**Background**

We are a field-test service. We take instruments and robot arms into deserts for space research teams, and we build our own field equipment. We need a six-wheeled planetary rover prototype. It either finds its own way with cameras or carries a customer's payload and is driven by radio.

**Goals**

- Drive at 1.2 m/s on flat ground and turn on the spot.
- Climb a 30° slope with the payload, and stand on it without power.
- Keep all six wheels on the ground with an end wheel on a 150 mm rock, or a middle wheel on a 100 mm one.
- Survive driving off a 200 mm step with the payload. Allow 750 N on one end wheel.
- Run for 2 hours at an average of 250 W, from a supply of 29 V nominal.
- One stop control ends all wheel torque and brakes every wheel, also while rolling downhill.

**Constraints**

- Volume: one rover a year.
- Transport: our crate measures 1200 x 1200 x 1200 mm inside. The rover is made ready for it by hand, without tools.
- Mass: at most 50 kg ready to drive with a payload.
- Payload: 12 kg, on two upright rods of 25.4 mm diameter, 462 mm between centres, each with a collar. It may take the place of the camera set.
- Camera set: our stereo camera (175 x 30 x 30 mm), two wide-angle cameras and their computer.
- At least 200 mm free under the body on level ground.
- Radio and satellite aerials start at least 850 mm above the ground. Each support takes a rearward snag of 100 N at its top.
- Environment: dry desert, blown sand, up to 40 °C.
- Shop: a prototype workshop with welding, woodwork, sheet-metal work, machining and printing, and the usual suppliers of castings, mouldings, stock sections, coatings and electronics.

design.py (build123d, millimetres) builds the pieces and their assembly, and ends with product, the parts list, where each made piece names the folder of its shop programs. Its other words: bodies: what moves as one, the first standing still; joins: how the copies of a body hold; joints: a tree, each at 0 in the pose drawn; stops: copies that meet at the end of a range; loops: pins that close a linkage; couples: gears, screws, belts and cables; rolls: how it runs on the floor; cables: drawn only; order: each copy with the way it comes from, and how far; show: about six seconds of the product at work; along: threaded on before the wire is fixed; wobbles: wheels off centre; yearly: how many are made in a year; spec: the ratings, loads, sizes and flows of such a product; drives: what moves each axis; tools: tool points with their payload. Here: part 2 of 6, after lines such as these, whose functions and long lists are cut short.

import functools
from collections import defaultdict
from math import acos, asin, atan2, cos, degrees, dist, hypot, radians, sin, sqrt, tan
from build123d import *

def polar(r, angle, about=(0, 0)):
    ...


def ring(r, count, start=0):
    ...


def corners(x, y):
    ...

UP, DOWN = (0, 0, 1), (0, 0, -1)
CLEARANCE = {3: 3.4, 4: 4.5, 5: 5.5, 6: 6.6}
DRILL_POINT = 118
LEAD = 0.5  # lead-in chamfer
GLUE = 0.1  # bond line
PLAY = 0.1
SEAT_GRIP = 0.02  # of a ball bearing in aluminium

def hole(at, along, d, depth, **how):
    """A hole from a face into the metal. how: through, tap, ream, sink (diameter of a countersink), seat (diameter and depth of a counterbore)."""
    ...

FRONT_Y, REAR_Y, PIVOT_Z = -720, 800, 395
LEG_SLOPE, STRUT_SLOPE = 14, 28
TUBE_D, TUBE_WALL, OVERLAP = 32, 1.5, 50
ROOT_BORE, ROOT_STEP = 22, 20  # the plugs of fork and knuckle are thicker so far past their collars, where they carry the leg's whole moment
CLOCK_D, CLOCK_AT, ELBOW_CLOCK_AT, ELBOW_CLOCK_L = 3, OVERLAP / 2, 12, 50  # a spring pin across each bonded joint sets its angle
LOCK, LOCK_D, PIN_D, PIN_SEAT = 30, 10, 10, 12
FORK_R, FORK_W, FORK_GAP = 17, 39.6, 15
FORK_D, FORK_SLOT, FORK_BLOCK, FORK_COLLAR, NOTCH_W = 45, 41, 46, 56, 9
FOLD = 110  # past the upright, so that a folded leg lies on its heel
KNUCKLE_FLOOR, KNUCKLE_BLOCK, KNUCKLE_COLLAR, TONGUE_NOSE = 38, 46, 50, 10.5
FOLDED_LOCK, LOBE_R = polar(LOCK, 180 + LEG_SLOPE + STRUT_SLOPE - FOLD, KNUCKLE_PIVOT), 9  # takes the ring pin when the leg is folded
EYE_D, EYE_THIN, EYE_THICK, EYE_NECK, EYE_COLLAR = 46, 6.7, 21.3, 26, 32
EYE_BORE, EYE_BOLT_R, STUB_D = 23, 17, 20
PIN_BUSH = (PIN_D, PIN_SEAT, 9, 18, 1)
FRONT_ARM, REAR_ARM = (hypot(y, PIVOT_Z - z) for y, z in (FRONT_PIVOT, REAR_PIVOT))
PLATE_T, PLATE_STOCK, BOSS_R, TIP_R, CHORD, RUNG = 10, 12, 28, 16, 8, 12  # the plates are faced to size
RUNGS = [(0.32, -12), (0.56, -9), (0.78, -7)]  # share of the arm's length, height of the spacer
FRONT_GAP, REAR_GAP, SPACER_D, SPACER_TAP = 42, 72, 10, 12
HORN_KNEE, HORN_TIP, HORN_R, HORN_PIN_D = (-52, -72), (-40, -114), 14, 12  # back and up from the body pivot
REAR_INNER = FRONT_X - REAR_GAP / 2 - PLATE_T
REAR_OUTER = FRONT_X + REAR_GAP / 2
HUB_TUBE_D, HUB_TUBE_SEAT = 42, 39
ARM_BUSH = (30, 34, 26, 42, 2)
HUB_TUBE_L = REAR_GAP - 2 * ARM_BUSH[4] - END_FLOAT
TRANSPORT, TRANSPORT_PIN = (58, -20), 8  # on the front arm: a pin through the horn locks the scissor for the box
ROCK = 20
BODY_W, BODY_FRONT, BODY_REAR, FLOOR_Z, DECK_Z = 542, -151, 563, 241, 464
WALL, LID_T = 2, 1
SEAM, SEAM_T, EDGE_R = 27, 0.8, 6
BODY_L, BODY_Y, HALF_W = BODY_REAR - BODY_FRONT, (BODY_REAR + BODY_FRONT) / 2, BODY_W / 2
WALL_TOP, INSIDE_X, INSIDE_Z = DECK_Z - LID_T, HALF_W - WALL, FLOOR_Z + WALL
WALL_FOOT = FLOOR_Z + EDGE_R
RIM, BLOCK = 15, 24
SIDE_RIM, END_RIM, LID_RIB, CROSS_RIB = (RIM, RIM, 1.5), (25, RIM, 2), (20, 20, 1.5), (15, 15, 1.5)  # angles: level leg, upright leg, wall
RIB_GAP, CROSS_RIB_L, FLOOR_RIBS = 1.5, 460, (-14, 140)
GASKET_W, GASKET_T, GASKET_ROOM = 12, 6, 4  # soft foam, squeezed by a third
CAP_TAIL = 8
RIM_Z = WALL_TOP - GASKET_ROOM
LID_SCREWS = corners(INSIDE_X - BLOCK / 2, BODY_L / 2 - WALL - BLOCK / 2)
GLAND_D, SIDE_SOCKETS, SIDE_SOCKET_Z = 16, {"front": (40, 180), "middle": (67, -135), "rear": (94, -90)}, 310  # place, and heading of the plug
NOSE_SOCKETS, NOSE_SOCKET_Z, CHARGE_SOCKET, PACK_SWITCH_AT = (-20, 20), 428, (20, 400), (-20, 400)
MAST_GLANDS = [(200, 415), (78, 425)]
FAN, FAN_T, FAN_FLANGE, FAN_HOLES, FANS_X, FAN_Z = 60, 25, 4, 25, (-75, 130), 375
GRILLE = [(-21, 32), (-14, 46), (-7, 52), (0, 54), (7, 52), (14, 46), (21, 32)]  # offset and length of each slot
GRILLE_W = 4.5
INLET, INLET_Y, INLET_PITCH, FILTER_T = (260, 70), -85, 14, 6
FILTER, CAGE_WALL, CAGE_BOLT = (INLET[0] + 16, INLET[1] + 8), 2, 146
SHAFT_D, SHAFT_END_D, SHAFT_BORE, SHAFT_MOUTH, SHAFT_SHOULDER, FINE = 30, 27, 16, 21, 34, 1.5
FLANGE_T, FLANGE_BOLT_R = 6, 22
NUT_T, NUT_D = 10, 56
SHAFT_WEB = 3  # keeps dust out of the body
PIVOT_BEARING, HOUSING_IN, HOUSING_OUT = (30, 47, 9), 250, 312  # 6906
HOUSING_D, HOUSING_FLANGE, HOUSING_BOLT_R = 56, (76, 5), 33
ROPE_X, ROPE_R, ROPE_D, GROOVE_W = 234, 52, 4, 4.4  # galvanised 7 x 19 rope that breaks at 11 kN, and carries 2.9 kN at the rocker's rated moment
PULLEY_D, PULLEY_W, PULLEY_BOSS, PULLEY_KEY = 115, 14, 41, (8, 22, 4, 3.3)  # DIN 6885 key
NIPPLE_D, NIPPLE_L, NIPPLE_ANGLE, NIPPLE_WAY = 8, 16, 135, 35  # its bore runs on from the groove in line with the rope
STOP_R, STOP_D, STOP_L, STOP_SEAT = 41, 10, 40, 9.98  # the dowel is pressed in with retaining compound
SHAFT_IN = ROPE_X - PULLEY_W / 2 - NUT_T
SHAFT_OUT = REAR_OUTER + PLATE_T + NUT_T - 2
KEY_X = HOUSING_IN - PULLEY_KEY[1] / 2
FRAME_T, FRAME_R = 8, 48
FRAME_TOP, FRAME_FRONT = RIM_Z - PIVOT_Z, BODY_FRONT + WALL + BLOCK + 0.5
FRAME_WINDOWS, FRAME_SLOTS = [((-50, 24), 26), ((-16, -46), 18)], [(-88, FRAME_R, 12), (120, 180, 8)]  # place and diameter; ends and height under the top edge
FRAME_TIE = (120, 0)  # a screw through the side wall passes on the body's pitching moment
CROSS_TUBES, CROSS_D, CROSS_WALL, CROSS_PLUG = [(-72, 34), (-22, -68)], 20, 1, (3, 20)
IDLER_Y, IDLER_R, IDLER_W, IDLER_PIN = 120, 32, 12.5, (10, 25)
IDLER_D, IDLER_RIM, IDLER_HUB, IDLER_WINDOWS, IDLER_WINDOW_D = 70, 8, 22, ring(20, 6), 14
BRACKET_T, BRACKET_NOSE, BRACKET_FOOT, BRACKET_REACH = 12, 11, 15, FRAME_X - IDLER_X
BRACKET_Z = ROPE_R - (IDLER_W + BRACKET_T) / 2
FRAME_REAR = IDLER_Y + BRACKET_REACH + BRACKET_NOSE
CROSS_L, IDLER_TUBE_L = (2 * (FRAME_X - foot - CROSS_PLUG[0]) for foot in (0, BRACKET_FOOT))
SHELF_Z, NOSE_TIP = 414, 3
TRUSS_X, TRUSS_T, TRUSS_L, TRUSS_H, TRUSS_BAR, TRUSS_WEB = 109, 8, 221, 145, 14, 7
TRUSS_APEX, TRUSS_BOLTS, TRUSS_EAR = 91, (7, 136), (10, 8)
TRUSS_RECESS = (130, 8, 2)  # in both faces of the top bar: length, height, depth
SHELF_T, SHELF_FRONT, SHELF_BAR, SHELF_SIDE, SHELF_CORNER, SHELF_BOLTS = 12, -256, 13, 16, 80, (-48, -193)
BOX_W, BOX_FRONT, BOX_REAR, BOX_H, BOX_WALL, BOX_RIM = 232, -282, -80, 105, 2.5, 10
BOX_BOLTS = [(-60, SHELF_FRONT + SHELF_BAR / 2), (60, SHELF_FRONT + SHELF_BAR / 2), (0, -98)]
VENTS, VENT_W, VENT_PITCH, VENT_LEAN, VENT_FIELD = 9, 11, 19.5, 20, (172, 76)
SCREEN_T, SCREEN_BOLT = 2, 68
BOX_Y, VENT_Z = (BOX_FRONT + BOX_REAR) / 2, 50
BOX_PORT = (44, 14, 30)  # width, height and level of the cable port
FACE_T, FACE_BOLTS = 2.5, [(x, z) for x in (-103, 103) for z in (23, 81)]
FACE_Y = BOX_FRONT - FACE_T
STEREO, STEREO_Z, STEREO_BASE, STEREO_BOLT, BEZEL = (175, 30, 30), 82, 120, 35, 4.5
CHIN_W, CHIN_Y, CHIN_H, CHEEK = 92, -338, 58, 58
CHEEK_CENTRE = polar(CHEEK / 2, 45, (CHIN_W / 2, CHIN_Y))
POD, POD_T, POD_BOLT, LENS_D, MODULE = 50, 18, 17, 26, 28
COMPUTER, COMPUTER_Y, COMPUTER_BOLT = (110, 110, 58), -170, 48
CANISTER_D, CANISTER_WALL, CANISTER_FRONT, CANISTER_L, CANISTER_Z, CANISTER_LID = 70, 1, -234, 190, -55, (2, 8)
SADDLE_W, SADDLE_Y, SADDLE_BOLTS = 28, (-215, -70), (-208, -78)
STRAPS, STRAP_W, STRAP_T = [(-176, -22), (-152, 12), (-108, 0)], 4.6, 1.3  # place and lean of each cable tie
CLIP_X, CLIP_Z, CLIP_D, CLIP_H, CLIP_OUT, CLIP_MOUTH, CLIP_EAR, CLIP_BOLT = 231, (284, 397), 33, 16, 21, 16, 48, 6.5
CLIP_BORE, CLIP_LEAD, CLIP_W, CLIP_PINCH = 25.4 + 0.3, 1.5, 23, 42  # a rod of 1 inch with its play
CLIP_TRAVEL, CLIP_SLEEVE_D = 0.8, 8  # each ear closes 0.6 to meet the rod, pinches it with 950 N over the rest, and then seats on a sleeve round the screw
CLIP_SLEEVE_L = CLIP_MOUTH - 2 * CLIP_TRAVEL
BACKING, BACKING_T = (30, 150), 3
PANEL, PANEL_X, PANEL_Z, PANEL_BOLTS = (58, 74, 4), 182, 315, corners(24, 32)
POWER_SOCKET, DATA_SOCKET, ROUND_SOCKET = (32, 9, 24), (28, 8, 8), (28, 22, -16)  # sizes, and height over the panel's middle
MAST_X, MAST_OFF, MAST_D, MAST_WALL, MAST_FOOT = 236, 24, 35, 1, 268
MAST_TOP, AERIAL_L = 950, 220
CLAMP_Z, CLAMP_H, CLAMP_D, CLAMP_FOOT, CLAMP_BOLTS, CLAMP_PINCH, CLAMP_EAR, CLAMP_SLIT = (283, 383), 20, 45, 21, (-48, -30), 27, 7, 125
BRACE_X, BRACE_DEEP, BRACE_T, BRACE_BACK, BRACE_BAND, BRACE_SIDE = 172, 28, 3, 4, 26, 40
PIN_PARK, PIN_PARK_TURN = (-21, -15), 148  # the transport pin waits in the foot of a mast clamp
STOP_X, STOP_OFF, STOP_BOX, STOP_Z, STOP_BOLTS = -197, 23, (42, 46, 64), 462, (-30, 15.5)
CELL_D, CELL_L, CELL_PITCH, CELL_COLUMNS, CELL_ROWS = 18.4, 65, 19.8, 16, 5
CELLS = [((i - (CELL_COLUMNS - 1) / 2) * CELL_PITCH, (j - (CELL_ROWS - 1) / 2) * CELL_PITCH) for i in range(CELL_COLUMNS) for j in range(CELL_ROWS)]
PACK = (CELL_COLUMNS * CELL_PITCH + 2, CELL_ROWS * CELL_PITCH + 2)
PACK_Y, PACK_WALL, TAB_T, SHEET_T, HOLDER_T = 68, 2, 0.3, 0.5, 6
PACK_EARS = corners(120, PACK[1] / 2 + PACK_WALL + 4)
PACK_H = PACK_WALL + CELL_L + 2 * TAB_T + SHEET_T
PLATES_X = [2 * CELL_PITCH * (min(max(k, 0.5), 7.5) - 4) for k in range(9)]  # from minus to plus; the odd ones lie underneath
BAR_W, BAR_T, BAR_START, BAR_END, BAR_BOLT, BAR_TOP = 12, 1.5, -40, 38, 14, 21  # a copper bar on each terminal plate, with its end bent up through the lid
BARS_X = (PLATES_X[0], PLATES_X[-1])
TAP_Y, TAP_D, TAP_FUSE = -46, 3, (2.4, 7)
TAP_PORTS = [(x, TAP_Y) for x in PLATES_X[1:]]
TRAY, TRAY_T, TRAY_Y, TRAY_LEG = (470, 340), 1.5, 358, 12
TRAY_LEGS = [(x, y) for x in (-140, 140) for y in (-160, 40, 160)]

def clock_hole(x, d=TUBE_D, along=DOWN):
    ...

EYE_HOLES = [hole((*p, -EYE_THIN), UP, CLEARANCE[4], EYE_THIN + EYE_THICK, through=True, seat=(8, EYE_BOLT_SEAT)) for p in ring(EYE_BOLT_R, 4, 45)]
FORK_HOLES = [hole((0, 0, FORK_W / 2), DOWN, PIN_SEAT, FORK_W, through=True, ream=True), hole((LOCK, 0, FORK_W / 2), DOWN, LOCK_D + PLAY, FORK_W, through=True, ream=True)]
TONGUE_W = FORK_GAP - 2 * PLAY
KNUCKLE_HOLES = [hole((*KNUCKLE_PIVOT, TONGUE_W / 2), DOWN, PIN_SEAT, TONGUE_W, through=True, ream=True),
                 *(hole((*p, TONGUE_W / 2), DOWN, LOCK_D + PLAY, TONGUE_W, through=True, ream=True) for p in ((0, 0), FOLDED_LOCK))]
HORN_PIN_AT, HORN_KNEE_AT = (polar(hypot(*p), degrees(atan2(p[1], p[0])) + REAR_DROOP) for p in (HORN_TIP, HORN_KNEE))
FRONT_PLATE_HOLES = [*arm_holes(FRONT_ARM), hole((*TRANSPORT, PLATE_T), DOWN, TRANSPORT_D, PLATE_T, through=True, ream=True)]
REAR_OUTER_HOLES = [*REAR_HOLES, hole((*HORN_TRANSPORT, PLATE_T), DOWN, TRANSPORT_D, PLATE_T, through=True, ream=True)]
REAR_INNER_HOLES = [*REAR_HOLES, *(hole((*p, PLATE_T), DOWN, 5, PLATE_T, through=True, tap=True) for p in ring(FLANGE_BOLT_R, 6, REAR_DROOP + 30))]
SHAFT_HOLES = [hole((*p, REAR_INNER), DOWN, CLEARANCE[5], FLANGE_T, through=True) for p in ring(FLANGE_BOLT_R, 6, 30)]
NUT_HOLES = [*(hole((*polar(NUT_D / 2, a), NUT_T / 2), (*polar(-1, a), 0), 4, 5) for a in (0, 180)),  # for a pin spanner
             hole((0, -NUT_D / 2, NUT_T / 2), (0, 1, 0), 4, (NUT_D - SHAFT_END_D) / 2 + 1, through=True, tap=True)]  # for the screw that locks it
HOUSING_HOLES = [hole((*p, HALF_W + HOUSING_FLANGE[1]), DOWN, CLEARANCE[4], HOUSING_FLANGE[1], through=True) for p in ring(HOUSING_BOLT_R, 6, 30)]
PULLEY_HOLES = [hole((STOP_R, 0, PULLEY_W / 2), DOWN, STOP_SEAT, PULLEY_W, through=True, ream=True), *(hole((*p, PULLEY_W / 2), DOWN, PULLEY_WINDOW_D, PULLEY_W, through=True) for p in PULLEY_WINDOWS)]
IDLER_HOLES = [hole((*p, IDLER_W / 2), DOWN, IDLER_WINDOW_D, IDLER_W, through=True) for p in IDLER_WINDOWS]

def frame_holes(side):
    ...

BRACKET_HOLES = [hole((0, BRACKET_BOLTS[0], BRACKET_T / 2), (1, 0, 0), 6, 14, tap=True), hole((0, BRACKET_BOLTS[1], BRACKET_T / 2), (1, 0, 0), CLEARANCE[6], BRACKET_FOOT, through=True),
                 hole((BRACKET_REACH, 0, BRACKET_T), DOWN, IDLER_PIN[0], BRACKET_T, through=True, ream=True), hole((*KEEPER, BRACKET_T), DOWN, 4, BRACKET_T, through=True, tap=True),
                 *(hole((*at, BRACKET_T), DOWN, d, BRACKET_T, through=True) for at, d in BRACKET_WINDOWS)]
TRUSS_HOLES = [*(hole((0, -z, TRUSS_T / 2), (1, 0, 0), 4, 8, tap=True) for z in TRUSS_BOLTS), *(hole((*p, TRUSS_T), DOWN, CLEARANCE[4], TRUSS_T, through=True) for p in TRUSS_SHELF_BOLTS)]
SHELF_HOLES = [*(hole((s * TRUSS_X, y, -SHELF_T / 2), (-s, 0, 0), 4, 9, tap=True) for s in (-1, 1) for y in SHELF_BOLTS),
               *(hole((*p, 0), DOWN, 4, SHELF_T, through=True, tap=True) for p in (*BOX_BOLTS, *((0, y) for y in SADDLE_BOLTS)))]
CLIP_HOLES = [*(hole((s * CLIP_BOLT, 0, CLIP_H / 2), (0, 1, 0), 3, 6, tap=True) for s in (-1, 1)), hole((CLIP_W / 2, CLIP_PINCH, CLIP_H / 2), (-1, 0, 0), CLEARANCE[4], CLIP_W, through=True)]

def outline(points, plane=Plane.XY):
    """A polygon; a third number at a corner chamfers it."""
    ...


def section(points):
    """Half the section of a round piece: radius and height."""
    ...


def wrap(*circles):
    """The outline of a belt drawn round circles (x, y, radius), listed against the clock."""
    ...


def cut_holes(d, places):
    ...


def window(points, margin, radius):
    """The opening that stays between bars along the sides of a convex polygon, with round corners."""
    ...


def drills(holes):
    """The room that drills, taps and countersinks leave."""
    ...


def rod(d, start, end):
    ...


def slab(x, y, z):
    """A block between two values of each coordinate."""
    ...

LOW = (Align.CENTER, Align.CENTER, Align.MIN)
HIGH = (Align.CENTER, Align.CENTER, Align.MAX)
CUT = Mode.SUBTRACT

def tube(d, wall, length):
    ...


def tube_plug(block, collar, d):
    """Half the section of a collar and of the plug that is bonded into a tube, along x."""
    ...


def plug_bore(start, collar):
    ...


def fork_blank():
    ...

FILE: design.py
def make_leg_fork():
    """Its lower edge lies on the knuckle's ramp when the leg is out, its heel when the leg is folded up."""
    with BuildPart() as fork:
        add(fork_blank())
        end = FORK_COLLAR + OVERLAP
        extrude(wrap((0, 0, FORK_R), (end, -FORK_R, 0), (end, FORK_R, 0), (*polar((FORK_R - 3) / sin(radians(FOLD / 2)), 180 - FOLD / 2), 3)), FORK_W / 2, dir=UP, both=True, mode=Mode.INTERSECT)
        with BuildSketch(Plane.XZ):
            SlotCenterToCenter(2 * FORK_SLOT, FORK_GAP)
        extrude(amount=FORK_R, both=True, mode=CUT)
        with BuildSketch(Plane.XZ.offset(5)):  # the cable's way into the tube, which is sealed round it with silicone
            with Locations((FORK_SLOT, 0)):
                SlotOverall(2 * (FORK_COLLAR - 1 - FORK_SLOT), NOTCH_W)
        extrude(amount=-2 * FORK_R, mode=CUT)
        add(drills([*FORK_HOLES, clock_hole(FORK_COLLAR + CLOCK_AT)]), mode=CUT)
    return fork.part


def make_knuckle():
    bend = LEG_SLOPE + STRUT_SLOPE
    ramp = polar(FORK_R, bend - 90)
    on_ramp = lambda x: (x, ramp[1] + (x - ramp[0]) * tan(radians(bend)))
    toe, heel = on_ramp(ramp[0] - (FORK_R + ramp[1]) / tan(radians(bend))), on_ramp(KNUCKLE_BLOCK)
    with BuildPart() as knuckle:
        extrude(wrap((0, 0, TONGUE_NOSE), (*toe, 0), (KNUCKLE_BLOCK, toe[1], 0), (*heel, 0), (*FOLDED_LOCK, LOBE_R)), TONGUE_W / 2, dir=UP, both=True)
        extrude(outline([(*toe, 2), (KNUCKLE_BLOCK, toe[1]), (*heel, 1.5)]), TUBE_D / 2 + 1, both=True)
        revolve(tube_plug(KNUCKLE_BLOCK, KNUCKLE_COLLAR, TUBE_D), Axis.X)
        add(rod(ROOT_BORE, (KNUCKLE_FLOOR, 0, 0), (KNUCKLE_COLLAR + OVERLAP, 0, 0)), mode=CUT)
        add(plug_bore(KNUCKLE_COLLAR + ROOT_STEP, KNUCKLE_COLLAR), mode=CUT)
        add(drills([*KNUCKLE_HOLES, clock_hole(KNUCKLE_COLLAR + CLOCK_AT)]), mode=CUT)
    return knuckle.part


def make_rear_strut_eye():
    with BuildPart() as eye:
        extrude(Plane.XY.offset(-EYE_THIN) * wrap((0, 0, EYE_D / 2), (EYE_NECK, -TUBE_D / 2 - 1, 0), (EYE_NECK, TUBE_D / 2 + 1, 0)), EYE_THIN + EYE_THICK, dir=UP)
        revolve(tube_plug(EYE_NECK, EYE_COLLAR, TUBE_D), Axis.X)
        add(plug_bore(EYE_COLLAR, EYE_COLLAR), mode=CUT)
        r = EYE_BORE / 2
        revolve(section([(0, -EYE_THIN), (r + LEAD, -EYE_THIN), (r, LEAD - EYE_THIN), (r, EYE_THICK - LEAD), (r + LEAD, EYE_THICK), (0, EYE_THICK)]), Axis.Z, mode=CUT)
        add(drills([clock_hole(EYE_COLLAR + CLOCK_AT)]), mode=CUT)
    return eye.part


def make_front_strut_eye():
    with BuildPart() as eye:
        add(make_rear_strut_eye())
        add(drills(EYE_HOLES), mode=CUT)
    return eye.part


def sleeve(bore, outside, length):
    with BuildPart() as part:
        revolve(section([(bore / 2, 0, 0.3), (outside / 2, 0, 0.3), (outside / 2, length, 0.3), (bore / 2, length, 0.3)]), Axis.Z)
    return part.part


def make_pin_sleeve():
    return sleeve(PIN_D + 0.2, PIN_BUSH[3], REAR_GAP - FRONT_GAP)


# ================================================================ arms
def arm_face(length, horn):
    """A ladder truss from the boss to the bogie pivot."""
    knee = (RUNGS[-1][0] * length, 10 - BOSS_R, 10)
    top = lambda x: BOSS_R + (TIP_R - BOSS_R) * x / length - CHORD
    bays = [BOSS_R - 1, *(share * length for share, _ in RUNGS)]
    with BuildSketch() as face:
        add(wrap((0, 0, BOSS_R), knee, (length, 0, TIP_R)))
        if horn:
            add(wrap((0, 0, BOSS_R - 6), (*HORN_KNEE_AT, HORN_R - 1)))
            add(wrap((*HORN_KNEE_AT, HORN_R - 1), (*HORN_PIN_AT, HORN_R)))
        for start, end in zip(bays, bays[1:]):
            x0, x1 = start + RUNG / 2, end - RUNG / 2
            add(window([(x0 - 1, CHORD - BOSS_R - 1), (x1 + 1, CHORD - BOSS_R - 1), (x1 + 1, top(x1) + 1), (x0 - 1, top(x0) + 1)], 1, 5), mode=CUT)
        if not horn:
            add(wrap((BOSS_R, CHORD / 2 - BOSS_R, CHORD / 4), (bays[1], TRANSPORT[1], CHORD - 0.5), (*TRANSPORT, CHORD - 0.1)))
    return face.sketch


def arm_plate(length, horn, bore, holes):
    r = bore / 2
    with BuildPart() as plate:
        extrude(arm_face(length, horn), PLATE_T, dir=UP)
        revolve(section([(0, 0), (r, 0), (r, PLATE_T - LEAD), (r + LEAD, PLATE_T), (0, PLATE_T)]), Axis.Z, mode=CUT)
        add(drills(holes), mode=CUT)
    return plate.part


def make_front_arm_plate():
    return arm_plate(FRONT_ARM, False, HUB_TUBE_SEAT, FRONT_PLATE_HOLES)


def make_rear_inner_plate():
    return arm_plate(REAR_ARM, True, SHAFT_D, REAR_INNER_HOLES)


OUTER_BORE = SHAFT_END_D + 0.05  # passes over the thread


def make_rear_outer_plate():
    return arm_plate(REAR_ARM, True, OUTER_BORE, REAR_OUTER_HOLES)


def spacer_holes(thread, length):
    return [hole((0, 0, 0), UP, thread, SPACER_TAP, tap=True), hole((0, 0, length), DOWN, thread, SPACER_TAP, tap=True)]


def spacer(d, length, thread):
    with BuildPart() as part:
        revolve(section([(0, 0), (d / 2, 0, LEAD), (d / 2, length, LEAD), (0, length)]), Axis.Z)
        add(drills(spacer_holes(thread, length)), mode=CUT)
    return part.part


def make_front_arm_spacer():
    return spacer(SPACER_D, FRONT_GAP, 4)


def make_rear_arm_spacer():
    return spacer(SPACER_D, REAR_GAP, 4)


def make_horn_pin():
    return spacer(HORN_PIN_D, REAR_GAP, 6)


def make_arm_hub_tube():
    end, seat, bore = HUB_TUBE_L / 2, HUB_TUBE_SEAT / 2 + 0.025, ARM_BUSH[1] / 2  # pressed into the plates
    with BuildPart() as hub:
        revolve(section([(bore, -end, LEAD), (seat, -end, LEAD), (seat, -FRONT_GAP / 2), (HUB_TUBE_D / 2, -FRONT_GAP / 2), (HUB_TUBE_D / 2, FRONT_GAP / 2), (seat, FRONT_GAP / 2), (seat, end, LEAD), (bore, end, LEAD)]), Axis.Z)
    return hub.part


# ================================================================ body pivot and differential
SHAFT_THREADS = [(SHAFT_IN, SHAFT_IN + NUT_T + 1), (SHAFT_OUT, SHAFT_OUT - NUT_T + 1)]
MOUTH_FLOOR = REAR_INNER + PLATE_T
BORE_END = MOUTH_FLOOR - SHAFT_WEB - SHAFT_BORE / 2 / tan(radians(DRILL_POINT / 2))


def shaft_blank():
    """It slides into its bearings; the inner ring nut clamps pulley, inner rings and sleeve against its shoulder."""
    end, seat, flange, journal = SHAFT_END_D / 2, SHAFT_D / 2 - 0.005, REAR_INNER - FLANGE_T, SHAFT_D / 2 - 0.02
    with BuildPart() as blank:
        revolve(section([(SHAFT_BORE / 2, SHAFT_IN, LEAD), (end, SHAFT_IN, 1), (end, HOUSING_IN + LEAD), (seat, HOUSING_IN + LEAD, LEAD), (seat, HOUSING_OUT), (SHAFT_SHOULDER / 2, HOUSING_OUT),
                         (SHAFT_SHOULDER / 2, flange), (BOSS_R, flange, LEAD), (BOSS_R, REAR_INNER, LEAD), (journal, REAR_INNER), (journal, REAR_OUTER, LEAD), (end, REAR_OUTER), (end, SHAFT_OUT, 1),
                         (SHAFT_MOUTH / 2, SHAFT_OUT, 1), (SHAFT_MOUTH / 2, MOUTH_FLOOR), (0, MOUTH_FLOOR), (0, MOUTH_FLOOR - SHAFT_WEB), (SHAFT_BORE / 2, BORE_END)]), Axis.Z)
    return blank.part


def make_pivot_shaft():
    with BuildPart() as shaft:
        add(shaft_blank())
        with BuildSketch(Plane.YZ.offset(SHAFT_END_D / 2 - PULLEY_KEY[2])):
            with Locations((0, KEY_X)):
                SlotOverall(PULLEY_KEY[1], PULLEY_KEY[0], rotation=90)
        extrude(amount=PULLEY_KEY[0], mode=CUT)
        add(drills(SHAFT_HOLES), mode=CUT)
    return shaft.part


def make_ring_nut():
    with BuildPart() as nut:
        revolve(section([(SHAFT_END_D / 2, 0, LEAD), (NUT_D / 2, 0, LEAD), (NUT_D / 2, NUT_T, 2), (SHAFT_END_D / 2, NUT_T, 2)]), Axis.Z)
        add(drills(NUT_HOLES), mode=CUT)
    return nut.part


def make_pivot_housing():
    r, seat, width, (flange, thick) = HOUSING_D / 2, (PIVOT_BEARING[1] - SEAT_GRIP) / 2, PIVOT_BEARING[2], HOUSING_FLANGE
    with BuildPart() as housing:
        revolve(section([(seat, HOUSING_IN, LEAD), (r, HOUSING_IN, 1), (r, HALF_W), (flange / 2, HALF_W), (flange / 2, HALF_W + thick, LEAD), (r, HALF_W + thick), (r, HOUSING_OUT, 1), (seat, HOUSING_OUT, LEAD),
                         (seat, HOUSING_OUT - width), (seat - 1.5, HOUSING_OUT - width), (seat - 1.5, HOUSING_IN + width), (seat, HOUSING_IN + width)]), Axis.Z)
        add(drills(HOUSING_HOLES), mode=CUT)
    return housing.part


def make_bearing_sleeve():
    return sleeve(SHAFT_D + 0.2, SHAFT_SHOULDER, HOUSING_OUT - HOUSING_IN - 2 * PIVOT_BEARING[2])


def rope_groove(pitch):
    """The section of a round groove in which the rope's axis lies at this radius."""
    with BuildSketch(Plane.XZ) as groove:
        with Locations((pitch + (GROOVE_W - ROPE_D) / 2, 0)):
            Circle(GROOVE_W / 2)
            Rectangle(4 * ROPE_D, GROOVE_W, align=(Align.MIN, Align.CENTER))
    return groove.sketch


def nipple_seat(s):
    """Where the upper (1) or the lower (-1) rope ends on the pulley; z runs on along the rope."""
    return Plane((*polar(ROPE_R, s * NIPPLE_ANGLE), 0), z_dir=(*polar(1, s * (NIPPLE_ANGLE + 90)), 0)).location


def pulley_blank():
    half, boss, bore = PULLEY_W / 2, HOUSING_IN - ROPE_X, SHAFT_END_D / 2 + 0.02
    with BuildPart() as blank:
        revolve(section([(bore, -half, LEAD), (PULLEY_D / 2, -half, LEAD), (PULLEY_D / 2, half, LEAD), (PULLEY_BOSS / 2, half),
                         (PULLEY_BOSS / 2, boss - 1), (SHAFT_SHOULDER / 2 + 0.7, boss - 1), (SHAFT_SHOULDER / 2 + 0.7, boss), (bore, boss, LEAD)]), Axis.Z)
        revolve(rope_groove(ROPE_R), Axis.Z, mode=CUT)
    return blank.part


def make_rope_pulley():
    """Each rope is laid into the groove, and draws its nipple back into a bore that is wider than the groove"""
    with BuildPart() as pulley:
        add(pulley_blank())
        add(slab((0, SHAFT_END_D / 2 + PULLEY_KEY[3]), (-PULLEY_KEY[0] / 2, PULLEY_KEY[0] / 2), (-2 * PULLEY_W, 2 * PULLEY_W)), mode=CUT)
        add(drills(PULLEY_HOLES), mode=CUT)
        with Locations(nipple_seat(-1), nipple_seat(1)):
            Cylinder((NIPPLE_D + 2 * PLAY) / 2, NIPPLE_WAY, align=LOW, mode=CUT)
    return pulley.part


def idler_blank():
    half, rim, hub, bore = IDLER_W / 2, IDLER_RIM / 2, IDLER_HUB / 2, PIN_SEAT / 2
    with BuildPart() as blank:
        revolve(section([(bore, -half, LEAD), (hub, -half, LEAD), (hub, -rim), (IDLER_D / 2, -rim, LEAD), (IDLER_D / 2, rim, LEAD), (hub, rim), (hub, half, LEAD), (bore, half, LEAD)]), Axis.Z)
        revolve(rope_groove(IDLER_R), Axis.Z, mode=CUT)
    return blank.part


def make_idler():
    with BuildPart() as idler:
        add(idler_blank())
        add(drills(IDLER_HOLES), mode=CUT)
    return idler.part


def frame_face(side):
    """Reaches from the pivot to the cross tubes and the idlers' brackets, with the slot that ends the rocker's travel.
    Its top edge seats the lid's gasket in place of a rim, so that the whole frame lifts out."""
    foot, bar = -BRACKET_Z - BRACKET_NOSE, 12
    with BuildSketch() as face:
        for at in CROSS_TUBES:
            add(wrap((0, 0, FRAME_R - 4), (*at, 14)))
        add(outline([(0, -FRAME_R), (FRAME_REAR, foot, 4), (FRAME_REAR, FRAME_TOP), (FRAME_FRONT, FRAME_TOP), (FRAME_FRONT, FRAME_TOP - 5), CROSS_TUBES[0]]))
        Circle(HOUSING_D / 2 + 0.1, mode=CUT)
        with BuildLine(mode=Mode.PRIVATE) as travel:
            CenterArc((0, 0), STOP_R, -ROCK + 0.3, 2 * ROCK - 0.6)
        SlotArc(travel.wire(), STOP_D + 0.4, mode=CUT)
        for start, end, low, high in ((STOP_R + 3, IDLER_Y, foot, FRAME_TOP), (IDLER_Y, IDLER_Y + BRACKET_REACH, -BRACKET_Z, BRACKET_Z)):
            add(window([(start, low), (end, low), (end, high), (start, high)], bar, 10), mode=CUT)
        for start, end, high in FRAME_SLOTS:
            with Locations(((start + end) / 2, FRAME_TOP - (bar + high) / 2)):
                SlotOverall(end - start, high, mode=CUT)
        for at, d in FRAME_WINDOWS:
            add(cut_holes(d, [at]), mode=CUT)
        if side < 0:
            mirror(about=Plane.YZ, mode=Mode.REPLACE)
    return face.sketch


def frame_plate(side):
    with BuildPart() as plate:
        extrude(frame_face(side), FRAME_T, dir=UP)
        add(drills(frame_holes(side)), mode=CUT)
    return plate.part


def make_left_frame_plate():
    return frame_plate(1)


def make_right_frame_plate():
    return frame_plate(-1)


def cross_tube(length):
    with BuildPart() as part:
        with BuildSketch(Plane.YZ):
            Circle(CROSS_D / 2)
            Circle(CROSS_D / 2 - CROSS_WALL, mode=CUT)
        extrude(amount=length)
    return part.part


def make_cross_tube():
    return cross_tube(CROSS_L)


def make_idler_tube():
    """Stands between two brackets, and takes their rope's inward pull."""
    return cross_tube(IDLER_TUBE_L)


def make_cross_tube_plug():
    collar, length = CROSS_PLUG
    r = CROSS_D / 2 - CROSS_WALL - GLUE
    with BuildPart() as plug:
        revolve(section([(3, 0), (CROSS_D / 2, 0, LEAD), (CROSS_D / 2, collar), (r, collar), (r, collar + length, LEAD), (3, collar + length)]), Axis.Z)
    return plug.part


def make_idler_bracket():
    seat = BRACKET_REACH - BRACKET_NOSE
    with BuildPart() as bracket:
        with BuildSketch():
            add(wrap((0, -BRACKET_NOSE, 0), (BRACKET_REACH, 0, BRACKET_NOSE + 1), (BRACKET_FOOT, seat, 0), (0, seat, 0)))
            Rectangle(BRACKET_FOOT, BRACKET_REACH + BRACKET_NOSE, align=Align.MIN)
        extrude(amount=BRACKET_T)
        add(drills(BRACKET_HOLES), mode=CUT)
    return bracket.part


# ================================================================ body
WALL_H, WALL_Z = WALL_TOP - WALL_FOOT, (WALL_TOP + WALL_FOOT) / 2
PANEL_WINDOW = (40, 60)

def make_side_panel():
    with BuildPart() as panel:
        with BuildSketch():
            with Locations((BODY_Y, WALL_Z)):
                Rectangle(BODY_L - 2 * EDGE_R, WALL_H)
            add(cut_holes(HOUSING_D + 0.2, [(0, PIVOT_Z)]), mode=CUT)
            add(cut_holes(CLEARANCE[4], [(y, PIVOT_Z + z) for y, z in ring(HOUSING_BOLT_R, 6, 30)]), mode=CUT)
            add(cut_holes(GLAND_D + 0.2, [(y, SIDE_SOCKET_Z) for y, _ in SIDE_SOCKETS.values()]), mode=CUT)
            add(cut_holes(6.1, [(FRAME_TIE[0], PIVOT_Z + FRAME_TIE[1])]), mode=CUT)
        extrude(amount=WALL)
    return panel.part


def make_front_panel():
    with BuildPart() as panel:
        with BuildSketch():
            with Locations((0, WALL_Z)):
                Rectangle(BODY_W - 2 * EDGE_R, WALL_H)
            add(cut_holes(CLEARANCE[4], [(s * (TRUSS_X + TRUSS_T / 2), SHELF_Z - z) for s in (-1, 1) for z in TRUSS_BOLTS]), mode=CUT)
            add(cut_holes(CLEARANCE[3], [(s * CLIP_X + k * CLIP_BOLT, z) for s in (-1, 1) for k in (-1, 1) for z in CLIP_Z] + [(PANEL_X + x, PANEL_Z + z) for x, z in PANEL_BOLTS]), mode=CUT)
            add(cut_holes(GLAND_D + 0.2, [(x, NOSE_SOCKET_Z) for x in NOSE_SOCKETS]), mode=CUT)
            with Locations((PANEL_X, PANEL_Z)):
                RectangleRounded(PANEL_WINDOW[0], PANEL_WINDOW[1] + 4, 4, mode=CUT)
        extrude(amount=WALL)
    return panel.part


def make_rear_panel():
    with BuildPart() as panel:
        with BuildSketch():
            with Locations((0, WALL_Z)):
                Rectangle(BODY_W - 2 * EDGE_R, WALL_H)
            add(cut_holes(CLEARANCE[5], [(s * (MAST_X + x), z) for s in (-1, 1) for x in CLAMP_BOLTS for z in CLAMP_Z]), mode=CUT)
            add(cut_holes(4, [(STOP_X + s * STOP_BOLTS[1], STOP_Z + STOP_BOLTS[0]) for s in (-1, 1)]), mode=CUT)
            add(cut_holes(CLEARANCE[4], [(x + i, FAN_Z + j) for x in FANS_X for i, j in corners(FAN_HOLES, FAN_HOLES)]), mode=CUT)
            add(cut_holes(GLAND_D + 0.2, [*MAST_GLANDS, CHARGE_SOCKET, PACK_SWITCH_AT]), mode=CUT)
            add(cut_holes(12, [(STOP_X, STOP_Z - 40)]), mode=CUT)
            for x in FANS_X:
                for z, length in GRILLE:
                    with Locations((x, FAN_Z + z)):
                        SlotOverall(length, GRILLE_W, mode=CUT)
        extrude(amount=WALL)
    return panel.part


def make_floor_panel():
    with BuildPart() as panel:
        with BuildSketch():
            with Locations((0, BODY_Y)):
                Rectangle(BODY_W - 2 * EDGE_R, BODY_L - 2 * EDGE_R)
            add(cut_holes(CLEARANCE[4], [(x, TRAY_Y + y) for x, y in TRAY_LEGS] + [(x, PACK_Y + y) for x, y in PACK_EARS] + [(s * CAGE_BOLT, INLET_Y) for s in (-1, 1)]), mode=CUT)
            with Locations((0, INLET_Y)):
                with GridLocations(INLET_PITCH, 1, INLET[0] // INLET_PITCH, 1):
                    SlotOverall(INLET[1] - 16, INLET_PITCH / 2, rotation=90, mode=CUT)
        extrude(amount=WALL)
    return panel.part


def seam(length, ends):
    """An angle that is bonded over an edge of the box, along x, the panels' edges at y = 0 and z = 0; its legs are mitred at one end or both."""
    leg, far = SEAM - EDGE_R, EDGE_R + SEAM_T
    flat = [(0, 0), (length, 0), (length - leg * (ends - 1), leg), (leg, leg)]
    with BuildPart() as angle:
        extrude(outline(flat, Plane.XY.offset(-far)), SEAM_T, dir=UP)
        extrude(outline(flat, Plane.XZ.offset(far)), SEAM_T, dir=(0, 1, 0))
        with BuildSketch(Plane.YZ):
            Circle(far)
            Circle(EDGE_R, mode=CUT)
            Rectangle(far, far, align=Align.MAX, mode=Mode.INTERSECT)
        extrude(amount=length)
    return angle.part


def make_corner_seam():
    return seam(WALL_H, 1)


def make_side_seam():
    return seam(BODY_L - 2 * EDGE_R, 2)


def make_end_seam():
    return seam(BODY_W - 2 * EDGE_R, 2)


def make_corner_cap():
    """Shuts a corner of the floor, where three seams end; a tail reaches into each of them."""
    tail = EDGE_R - GLUE
    with BuildPart() as cap:
        Sphere(EDGE_R + SEAM_T)
        Box(SEAM, SEAM, SEAM, align=Align.MIN, mode=Mode.INTERSECT)
        for plane in (Plane.XY, Plane.YZ, Plane.ZX):
            with BuildSketch(plane):
                Circle(tail)
                Rectangle(tail, tail, align=Align.MIN, mode=Mode.INTERSECT)
            extrude(amount=-CAP_TAIL)
    return cap.part


END_RIM_L, LID_RIB_L = BODY_W - 2 * (WALL + BLOCK), BODY_L - 2 * (WALL + BLOCK + RIB_GAP)
SIDE_RIM_L = BODY_REAR - WALL - BLOCK - FRAME_REAR - 1  # behind the pivot frame


def angle_bar(legs, length):
    w, h, t = legs
    with BuildPart() as angle:
        extrude(outline([(0, 0), (w, 0), (w, t), (t, t), (t, h), (0, h)], Plane.YZ), length / 2, both=True)
    return angle.part


def make_side_rim():
    return angle_bar(SIDE_RIM, SIDE_RIM_L)


def make_end_rim():
    return angle_bar(END_RIM, END_RIM_L)


def make_lid_rib():
    return angle_bar(LID_RIB, LID_RIB_L)


def make_cross_rib():
    return angle_bar(CROSS_RIB, CROSS_RIB_L)


def make_corner_block():
    """Its boss stands up through the gasket, so that the lid's screw pulls on a hard stop"""
    with BuildPart() as block:
        Box(BLOCK, BLOCK, RIM, align=HIGH)
        chamfer(block.edges().filter_by(Axis.Z), 2)
        Cylinder(5, GASKET_ROOM, align=LOW)
        with Locations((0, 0, GASKET_ROOM)):
            Hole(2.5, 10)
    return block.part


def make_lid_gasket():
    w, l = 2 * INSIDE_X - 1, BODY_L - 2 * WALL - 1
    with BuildPart() as gasket:
        with BuildSketch():
            RectangleRounded(w, l, 2)
            Rectangle(w - 2 * GASKET_W, l - 2 * BLOCK + 2, mode=CUT)
            Rectangle(w - 2 * BLOCK + 2, l - 2 * GASKET_W, mode=CUT)
            add(cut_holes(11, LID_SCREWS), mode=CUT)
        extrude(amount=GASKET_T)
    return gasket.part


def make_lid():
    with BuildPart() as lid:
        with BuildSketch():
            RectangleRounded(BODY_W + 2 * SEAM_T, BODY_L + 2 * SEAM_T, EDGE_R + SEAM_T)
            add(cut_holes(CLEARANCE[4], LID_SCREWS), mode=CUT)
        extrude(amount=LID_T)
    return lid.part


def make_inlet_filter():
    with BuildPart() as pad:
        with BuildSketch():
            RectangleRounded(*FILTER, 6)
        extrude(amount=FILTER_T)
    return pad.part


def make_filter_cage():
    """Holds the pad down on the floor by its rim and three bars"""
    room, bosses = FILTER_T - 1, [(s * CAGE_BOLT, 0) for s in (-1, 1)]
    with BuildPart() as cage:
        with BuildSketch():
            RectangleRounded(FILTER[0] + 2 * CAGE_WALL + 1, FILTER[1] + 2 * CAGE_WALL + 1, 8)
            with Locations(*bosses):
                RectangleRounded(13, 12, 3)
        extrude(amount=room + CAGE_WALL + 1)
        with BuildSketch():
            RectangleRounded(FILTER[0] + 1, FILTER[1] + 1, 6)
        extrude(amount=room, mode=CUT)
        with BuildSketch():
            with GridLocations(INLET[0] / 4, 1, 4, 1):
                RectangleRounded(INLET[0] / 4 - 5, INLET[1] - 6, 4)
            add(cut_holes(5, bosses))
        extrude(amount=room + CAGE_WALL + 1, mode=CUT)
    return cage.part


# ================================================================ nose
def truss_face():
    """x runs forward from the wall, y up from the top of the shelf."""
    top = lambda x, below=0: (x, -x * tan(radians(NOSE_TIP)) - below)
    tip, foot = top(TRUSS_L - 1, TRUSS_BAR), (0, -TRUSS_H)
    half = TRUSS_WEB / 2
    root, apex, end, heel = top(half, TRUSS_BAR - half), top(TRUSS_APEX, TRUSS_BAR - half), top(TRUSS_L - 8, TRUSS_BAR - half), (half, 10 - TRUSS_H)
    node = (heel[0] + 0.6 * (end[0] - heel[0]), heel[1] + 0.6 * (end[1] - heel[1]))
    with BuildSketch() as face:
        add(outline([(0, 0), top(TRUSS_L - 1), tip, top(TRUSS_L - 8, TRUSS_BAR), (14, 9 - TRUSS_H), (10, -TRUSS_H), foot]))
        add(outline([(0, -TRUSS_BAR / 2), top(sum(TRUSS_EAR)), (TRUSS_EAR[1], TRUSS_EAR[0]), (0, TRUSS_EAR[0])]))
        for bay in ([(half, root[1] - 6), (half + 3, heel[1] + 6), apex], [heel, node, apex], [node, end, apex]):
            add(window(bay, half, 2), mode=CUT)
    return face.sketch


TRUSS_RECESS_AT = Location((0, 0, 0), -NOSE_TIP) * Pos(-sum(SHELF_BOLTS) / 2, -TRUSS_BAR / 2)


def truss_blank():
    with BuildPart() as blank:
        extrude(truss_face(), TRUSS_T, dir=UP)
    return blank.part


def make_nose_truss():
    length, high, deep = TRUSS_RECESS
    with BuildPart() as truss:
        add(truss_blank())
        with BuildSketch(Plane.XY, Plane.XY.offset(TRUSS_T - deep)):
            with Locations(TRUSS_RECESS_AT):
                SlotOverall(length, high)
        extrude(amount=deep, mode=CUT)
        add(drills(TRUSS_HOLES), mode=CUT)
    return truss.part


def shelf_face():
    rear, front, bar, out = SHELF_BOLTS[0], SHELF_BOLTS[1], SHELF_BAR / 2, TRUSS_X + TRUSS_T
    half = [(SHELF_CORNER, SHELF_FRONT), (out, -TRUSS_L - 6), (out, -TRUSS_L), (TRUSS_X, -TRUSS_L), (TRUSS_X, front + bar), (TRUSS_X - SHELF_SIDE, front + bar), (TRUSS_X - SHELF_SIDE, -TRUSS_L - 2),
            (SHELF_CORNER - 6, SHELF_FRONT + SHELF_BAR), (bar, SHELF_FRONT + SHELF_BAR), (bar, rear - 6), (TRUSS_X, rear - 6), (TRUSS_X, rear + 6)]
    return outline([*half, *((-x, y) for x, y in reversed(half))], Plane.XY.offset(-SHELF_T))


def make_nose_shelf():
    with BuildPart() as shelf:
        extrude(shelf_face(), SHELF_T, dir=UP)
        add(drills(SHELF_HOLES), mode=CUT)
    return shelf.part


def make_camera_box():
    length = BOX_REAR - BOX_FRONT
    with BuildPart() as box:
        with Locations((0, BOX_Y)):
            Box(BOX_W, length, BOX_H, align=LOW)
        fillet(box.edges().filter_by(Axis.Z).group_by(Axis.Y)[-1], 2)
        add(slab((BOX_WALL - BOX_W / 2, BOX_W / 2 - BOX_WALL), (BOX_FRONT + BOX_WALL, BOX_REAR - BOX_WALL), (BOX_WALL, BOX_H - BOX_WALL)), mode=CUT)
        add(slab((BOX_RIM - BOX_W / 2, BOX_W / 2 - BOX_RIM), (BOX_FRONT + 2 * BOX_RIM, BOX_REAR - BOX_RIM), (BOX_WALL, BOX_H)), mode=CUT)
        add(slab((-90, 90), (BOX_FRONT, BOX_FRONT + BOX_WALL), (BOX_RIM, BOX_H - BOX_RIM)), mode=CUT)
        with BuildSketch(Plane.YZ.shift_origin((0, BOX_Y, VENT_Z))):
            with GridLocations(VENT_PITCH, 1, VENTS, 1):
                Rectangle(VENT_W, BOX_H, rotation=-VENT_LEAN)
            Rectangle(*VENT_FIELD, mode=Mode.INTERSECT)
            with GridLocations(2 * SCREEN_BOLT, 1, 2, 1):
                Circle(5.5, mode=CUT)
                Circle(CLEARANCE[3] / 2)
        extrude(amount=BOX_W, both=True, mode=CUT)
        with BuildSketch(Plane.XZ.offset(-BOX_REAR)):
            with Locations((0, BOX_PORT[2])):
                SlotOverall(*BOX_PORT[:2])
        extrude(amount=BOX_WALL, mode=CUT)
        add([rod(CLEARANCE[4], (x, BOX_FRONT, z), (x, BOX_FRONT + BOX_WALL, z)) for x, z in FACE_BOLTS], mode=CUT)
        extrude(cut_holes(CLEARANCE[4], BOX_BOLTS + [(s * COMPUTER_BOLT, COMPUTER_Y) for s in (-1, 1)]), BOX_WALL, mode=CUT)
    return box.part


def make_vent_screen():
    with BuildPart() as screen:
        with BuildSketch():
            RectangleRounded(VENT_FIELD[0] + 6, VENT_FIELD[1] + 8, 4)
            with GridLocations(2 * SCREEN_BOLT, 1, 2, 1):
                Circle(CLEARANCE[3] / 2, mode=CUT)
        extrude(amount=SCREEN_T)
    return screen.part


def cheek(side):
    """The slanted face of the chin that a wide camera looks out from."""
    return Plane((side * CHEEK_CENTRE[0], CHEEK_CENTRE[1], CHIN_H / 2), x_dir=(1, side, 0), z_dir=(side, -1, 0))


def make_camera_face():
    front = Plane.XZ.offset(-FACE_Y)
    corner = polar(CHEEK, 45, (CHIN_W / 2, CHIN_Y))
    plan = [(CHIN_W / 2, CHIN_Y), corner, (corner[0], FACE_Y)]
    room = [(CHIN_W / 2 - 2, CHIN_Y + FACE_T), (CHIN_W / 2 - 2, CHIN_Y + 9), (corner[0] - 7, corner[1] + 4), (corner[0] - 7, BOX_FRONT)]
    both = lambda half: [*half, *((-x, y) for x, y in reversed(half))]
    with BuildPart() as face:
        add(slab((-BOX_W / 2, BOX_W / 2), (FACE_Y, BOX_FRONT), (0, BOX_H)))
        extrude(outline(both(plan)), CHIN_H)
        extrude(outline(both(room), Plane.XY.offset(FACE_T)), CHIN_H - 2 * FACE_T, mode=CUT)
        add(slab((4 - CHIN_W / 2, CHIN_W / 2 - 4), (CHIN_Y, CHIN_Y + 1), (4, CHIN_H - 4)), mode=CUT)
        with BuildSketch(front):
            with Locations((0, STEREO_Z)):
                SlotOverall(STEREO[0] + 2 * BEZEL, STEREO[1] + 2 * BEZEL)
                SlotOverall(STEREO[0] + 0.6, STEREO[1] + 0.6, mode=CUT)
        extrude(amount=STEREO[2] + 1)
        with BuildSketch(front):
            with Locations((0, STEREO_Z)):
                SlotOverall(24, 14)
                with GridLocations(2 * STEREO_BOLT, 1, 2, 1):
                    Circle(CLEARANCE[3] / 2)
            with Locations(*FACE_BOLTS):
                Circle(CLEARANCE[4] / 2)
        extrude(amount=-FACE_T, mode=CUT)
        for side in (-1, 1):
            with BuildSketch(cheek(side)):
                Circle(6)
                with Locations(*corners(POD_BOLT, POD_BOLT)):
                    Circle(1.15)
            extrude(amount=-10, mode=CUT)
    return face.part


POD_ROOM, POD_SEAT = 12, 12.5


def make_camera_pod():
    with BuildPart() as pod:
        with BuildSketch():
            RectangleRounded(POD, POD, 5)
        extrude(amount=POD_T)
        fillet(pod.edges().group_by(Axis.Z)[-1], 1.5)
        Box(MODULE + 0.4, MODULE + 0.4, POD_ROOM, align=LOW, mode=CUT)
        with Locations((0, 0, POD_T)):
            Hole(LENS_D / 2 + 0.2)
            with Locations(*corners(POD_BOLT, POD_BOLT)):
                CounterBoreHole(1.6, 3, POD_T - POD_SEAT)
    return pod.part


def make_canister_tube():
    with BuildPart() as part:
        with BuildSketch(Plane.YZ):
            Circle(CANISTER_D / 2)
            Circle(CANISTER_D / 2 - CANISTER_WALL, mode=CUT)
        extrude(amount=CANISTER_L - 2 * CANISTER_LID[0])
    return part.part


CANISTER_SLOT = (3, 1)


def canister_lid_blank():
    (top, plug), r = CANISTER_LID, CANISTER_D / 2 - CANISTER_WALL - GLUE
    with BuildPart() as blank:
        revolve(section([(0, -2), (r - 3, -2), (r - 3, -plug), (r, -plug, LEAD), (r, 0), (CANISTER_D / 2, 0), (CANISTER_D / 2, top, LEAD), (3, top), (3, 0), (0, 0)]), Axis.Z)
    return blank.part


def make_canister_lid():
    with BuildPart() as lid:
        add(canister_lid_blank())
        with Locations((0, 0, CANISTER_LID[0])):
            Box(CANISTER_D + 2, *CANISTER_SLOT, align=HIGH, mode=CUT)
    return lid.part


SADDLE_BRIDGE = -SHELF_T - 4


def make_canister_saddle():
    with BuildPart() as saddle:
        add(slab((-SADDLE_W / 2, SADDLE_W / 2), SADDLE_Y, (-SHELF_T, CANISTER_Z + 30)))
        add(rod(CANISTER_D, (0, SADDLE_Y[0], CANISTER_Z), (0, SADDLE_Y[1], CANISTER_Z)), mode=CUT)
        add([slab((-SADDLE_W, SADDLE_W), (y - 6, y + 6), (0, SADDLE_BRIDGE)) for y, _ in STRAPS], mode=CUT)
        for y in SADDLE_BOLTS:
            add([rod(CLEARANCE[4], (0, y, 0), (0, y, CANISTER_Z)), rod(8.5, (0, y, SADDLE_BRIDGE), (0, y, CANISTER_Z))], mode=CUT)
    return saddle.part


# ================================================================ fittings
def make_payload_clip():
    """A payload's upright rod of 1 inch drops through two of them and hangs by its collar; a screw through the ears then pinches it. y runs out from the wall."""
    ear = CLIP_MOUTH / 2
    with BuildPart() as clip:
        with BuildSketch():
            with Locations((0, CLIP_OUT)):
                Circle(CLIP_D / 2)
            Rectangle(2 * CLIP_BOLT + 8, CLIP_OUT, align=(Align.CENTER, Align.MIN))
            Rectangle(CLIP_W, CLIP_EAR, align=(Align.CENTER, Align.MIN))
            fillet([v for v in vertices() if 0 < v.Y < CLIP_EAR], 3.5)
            with Locations((0, CLIP_OUT)):
                Circle(CLIP_BORE / 2, mode=CUT)
                Rectangle(2 * ear, CLIP_EAR, align=(Align.CENTER, Align.MIN), mode=CUT)
            fillet(vertices().group_by(Axis.Y)[-1], 1)
        extrude(amount=CLIP_H)
        with Locations((0, CLIP_OUT, CLIP_H)):
            Cone(CLIP_BORE / 2 - LEAD, CLIP_BORE / 2 + CLIP_LEAD, CLIP_LEAD + LEAD, align=HIGH, mode=CUT)
        add(drills(CLIP_HOLES), mode=CUT)
    return clip.part


def make_clip_sleeve():
    """Takes what the screw pulls beyond the pinch, so that it comes tight and the clip stays elastic"""
    return sleeve(CLEARANCE[4], CLIP_SLEEVE_D, CLIP_SLEEVE_L)


def make_socket_panel():
    with BuildPart() as panel:
        with BuildSketch():
            RectangleRounded(PANEL[0], PANEL[1], 3)
            for w, h, z in (POWER_SOCKET, DATA_SOCKET):
                with Locations((0, z)):
                    Rectangle(w + 0.3, h + 0.3, mode=CUT)
            add(cut_holes(ROUND_SOCKET[1] + 0.3, [(0, ROUND_SOCKET[2])]), mode=CUT)
            add(cut_holes(CLEARANCE[3], PANEL_BOLTS), mode=CUT)
        extrude(amount=PANEL[2])
    return panel.part


def make_mast():
    return tube(MAST_D, MAST_WALL, MAST_TOP - MAST_FOOT)


def make_mast_clamp():
    """A slit collar; x runs outboard and y away from the rear wall, from the mast's axis."""
    with BuildPart() as clamp:
        with BuildSketch():
            Circle(CLAMP_D / 2)
            add(outline([(CLAMP_BOLTS[0] - 7, -MAST_OFF), (7, -MAST_OFF), (7, CLAMP_FOOT - MAST_OFF), (CLAMP_BOLTS[0] - 7, CLAMP_FOOT - MAST_OFF)]))
            Rectangle(CLAMP_PINCH + 5, 2 * CLAMP_EAR, CLAMP_SLIT, align=(Align.MIN, Align.CENTER))
            Circle(MAST_D / 2, mode=CUT)
            Rectangle(CLAMP_D, 2, CLAMP_SLIT, align=(Align.MIN, Align.CENTER), mode=CUT)
        extrude(amount=CLAMP_H / 2, both=True)
        add(rod(CLEARANCE[4], (CLAMP_PINCH, -CLAMP_EAR, 0), (CLAMP_PINCH, CLAMP_EAR, 0)).rotate(Axis.Z, CLAMP_SLIT), mode=CUT)
        add([rod(CLEARANCE[5], (x, -MAST_OFF, 0), (x, CLAMP_FOOT - MAST_OFF, 0)) for x in CLAMP_BOLTS], mode=CUT)
        add(rod(TRANSPORT_PIN + 0.3, (*PIN_PARK, -CLAMP_H), (*PIN_PARK, CLAMP_H)), mode=CUT)
    return clamp.part


def mast_brace(side):
    """Bonded into a rear corner: a channel behind each clamp leads the mast's load to the side wall, and to a post between floor and rim. y = 0 on the rear wall"""
    post, deep, rim = (BRACE_X, BRACE_X + BRACE_T), (0, -BRACE_DEEP), RIM_Z - END_RIM[1] - GLUE
    with BuildPart() as brace:
        add(slab(post, deep, (INSIDE_Z, rim)))
        add(slab(post, (-END_RIM[2] - GLUE, -END_RIM[0]), (rim, RIM_Z - END_RIM[2])))
        add([slab((BRACE_X - 9, BRACE_X), (y, y - BRACE_T), (WALL_FOOT, rim)) for y in (0, BRACE_T - BRACE_DEEP)])
        add(slab((BRACE_X - 9, BRACE_X + 18), deep, (INSIDE_Z, WALL_FOOT)))
        add(slab((INSIDE_X - BRACE_T, INSIDE_X), (0, -BRACE_SIDE), (CLAMP_Z[0] - BRACE_BAND / 2, CLAMP_Z[1] + BRACE_BAND / 2)))
        for z in CLAMP_Z:
            add(slab((BRACE_X, INSIDE_X), deep, (z - BRACE_BAND / 2, z + BRACE_BAND / 2)))
            add(slab((post[1], INSIDE_X - BRACE_T), (-BRACE_BACK, -BRACE_DEEP), (z + BRACE_T - BRACE_BAND / 2, z - BRACE_T + BRACE_BAND / 2)), mode=CUT)
            add([rod(CLEARANCE[5], (MAST_X + x, 0, z), (MAST_X + x, -BRACE_BACK, z)) for x in CLAMP_BOLTS], mode=CUT)
        if side < 0:
            mirror(about=Plane.YZ, mode=Mode.REPLACE)
    return brace.part


def make_left_mast_brace():
    return mast_brace(1)


def make_right_mast_brace():
    return mast_brace(-1)


def make_backing_plate():
    """Inside the front wall: it spreads the load of a pair of clips, or of a truss"""
    with BuildPart() as plate:
        with BuildSketch():
            RectangleRounded(*BACKING, 5)
            add(cut_holes(CLEARANCE[3], corners(CLIP_BOLT, (CLIP_Z[1] - CLIP_Z[0]) / 2)), mode=CUT)
            add(cut_holes(CLEARANCE[4], [(0, s * (TRUSS_BOLTS[1] - TRUSS_BOLTS[0]) / 2) for s in (-1, 1)]), mode=CUT)
        extrude(amount=BACKING_T)
    return plate.part


MAST_CAP = (8, 20)


def make_mast_cap():
    (top, plug), r = MAST_CAP, MAST_D / 2 - MAST_WALL - GLUE
    with BuildPart() as cap:
        revolve(section([(4, top), (4, 0), (r - 3, 0), (r - 3, -plug), (r, -plug, LEAD), (r, 0), (MAST_D / 2, 0), (MAST_D / 2, top, 1)]), Axis.Z)
    return cap.part


def make_stop_box():
    """Open towards the rear wall; the button stands on z = 0."""
    w, deep, high = STOP_BOX
    with BuildPart() as box:
        add(slab((-w / 2, w / 2), (-STOP_OFF, deep - STOP_OFF), (0, -high)))
        fillet(box.edges().filter_by(Axis.Z).group_by(Axis.Y)[-1], 4)
        add(slab((3 - w / 2, w / 2 - 3), (-STOP_OFF, deep - STOP_OFF - 3), (-3, 3 - high)), mode=CUT)
        Hole(22.3 / 2, 3)
        for x in (-STOP_BOLTS[1], STOP_BOLTS[1]):
            add(slab((x - 5, x + 5), (-STOP_OFF, 13 - STOP_OFF), (STOP_BOLTS[0] + 5, STOP_BOLTS[0] - 5)))
            add(rod(2.8, (x, -STOP_OFF, STOP_BOLTS[0]), (x, 11.5 - STOP_OFF, STOP_BOLTS[0])), mode=CUT)
    return box.part


# ================================================================ battery and electronics
def make_cell_holder():
    """Two of them, post to post, keep the cells apart."""
    with BuildPart() as holder:
        with BuildSketch():
            RectangleRounded(PACK[0] - 0.6, PACK[1] - 0.6, 3)
        extrude(amount=HOLDER_T)
        with Locations(*((i * 2 * CELL_PITCH, j * 1.5 * CELL_PITCH) for i in (-3, -1, 1, 3) for j in (-1, 1))):
            Cylinder(3.5, CELL_L / 2 - PLAY / 2, align=LOW)
        extrude(cut_holes(CELL_D + 0.3, CELLS), HOLDER_T, mode=CUT)
        extrude(cut_holes(TAP_D, [(x, s * TAP_Y) for x in PLATES_X[1::2] for s in (-1, 1)]), HOLDER_T, mode=CUT)
    return holder.part


def cell_plate(columns):
    with BuildPart() as plate:
        with BuildSketch():
            RectangleRounded(columns * CELL_PITCH - 3, CELL_ROWS * CELL_PITCH - 3, (CELL_PITCH - 3) / 2)  # the round corners leave the tap leads room
            with GridLocations(CELL_PITCH, CELL_PITCH, columns - 1, CELL_ROWS - 1):
                Circle(4, mode=CUT)
        extrude(amount=TAB_T)
    return plate.part


def make_series_plate():
    return cell_plate(4)


def make_terminal_plate():
    return cell_plate(2)


def make_bus_bar():
    """Soldered to a terminal plate before that is welded to its cells."""
    with BuildPart() as bar:
        with BuildSketch(Plane.XZ):
            add(outline([(BAR_START, 0), (BAR_END, 0), (BAR_END, BAR_TOP), (BAR_END - BAR_T, BAR_TOP), (BAR_END - BAR_T, BAR_T), (BAR_START, BAR_T)]))
            fillet(vertices().sort_by_distance((BAR_END - BAR_T, BAR_T))[0], BAR_T)
            fillet(vertices().sort_by_distance((BAR_END, 0))[0], 2 * BAR_T)
        extrude(amount=BAR_W / 2, both=True)
        add(rod(CLEARANCE[5], (BAR_END - BAR_T, 0, BAR_BOLT), (BAR_END, 0, BAR_BOLT)), mode=CUT)
    return bar.part


def make_insulating_sheet():
    with BuildPart() as sheet:
        with BuildSketch():
            RectangleRounded(PACK[0] - 0.6, PACK[1] - 0.6, 3)
            with Locations(*((x, (BAR_START + BAR_END) / 2) for x in BARS_X)):
                Rectangle(BAR_W + 1, BAR_END - BAR_START + 1, mode=CUT)
            add(cut_holes(TAP_D, TAP_PORTS), mode=CUT)
        extrude(amount=SHEET_T)
    return sheet.part


def pack_plan():
    with BuildSketch() as plan:
        RectangleRounded(PACK[0] + 2 * PACK_WALL, PACK[1] + 2 * PACK_WALL, 4)
        with Locations(*PACK_EARS):
            RectangleRounded(12, 12, 3)
    return plan.sketch


def make_battery_box():
    with BuildPart() as box:
        extrude(pack_plan(), PACK_H)
        with BuildSketch(Plane.XY.offset(PACK_WALL)):
            RectangleRounded(*PACK, 2)
            add(cut_holes(2, [*corners(100, PACK[1] / 2 + 0.68), *corners(PACK[0] / 2 + 0.68, 25)]), mode=CUT)  # crush ribs, drawn as the cell holders have pressed them
        extrude(amount=PACK_H, mode=CUT)
        add([rod(5, (x, y, 0), (x, y, PACK_H)) for x, y in PACK_EARS], mode=CUT)
    return box.part
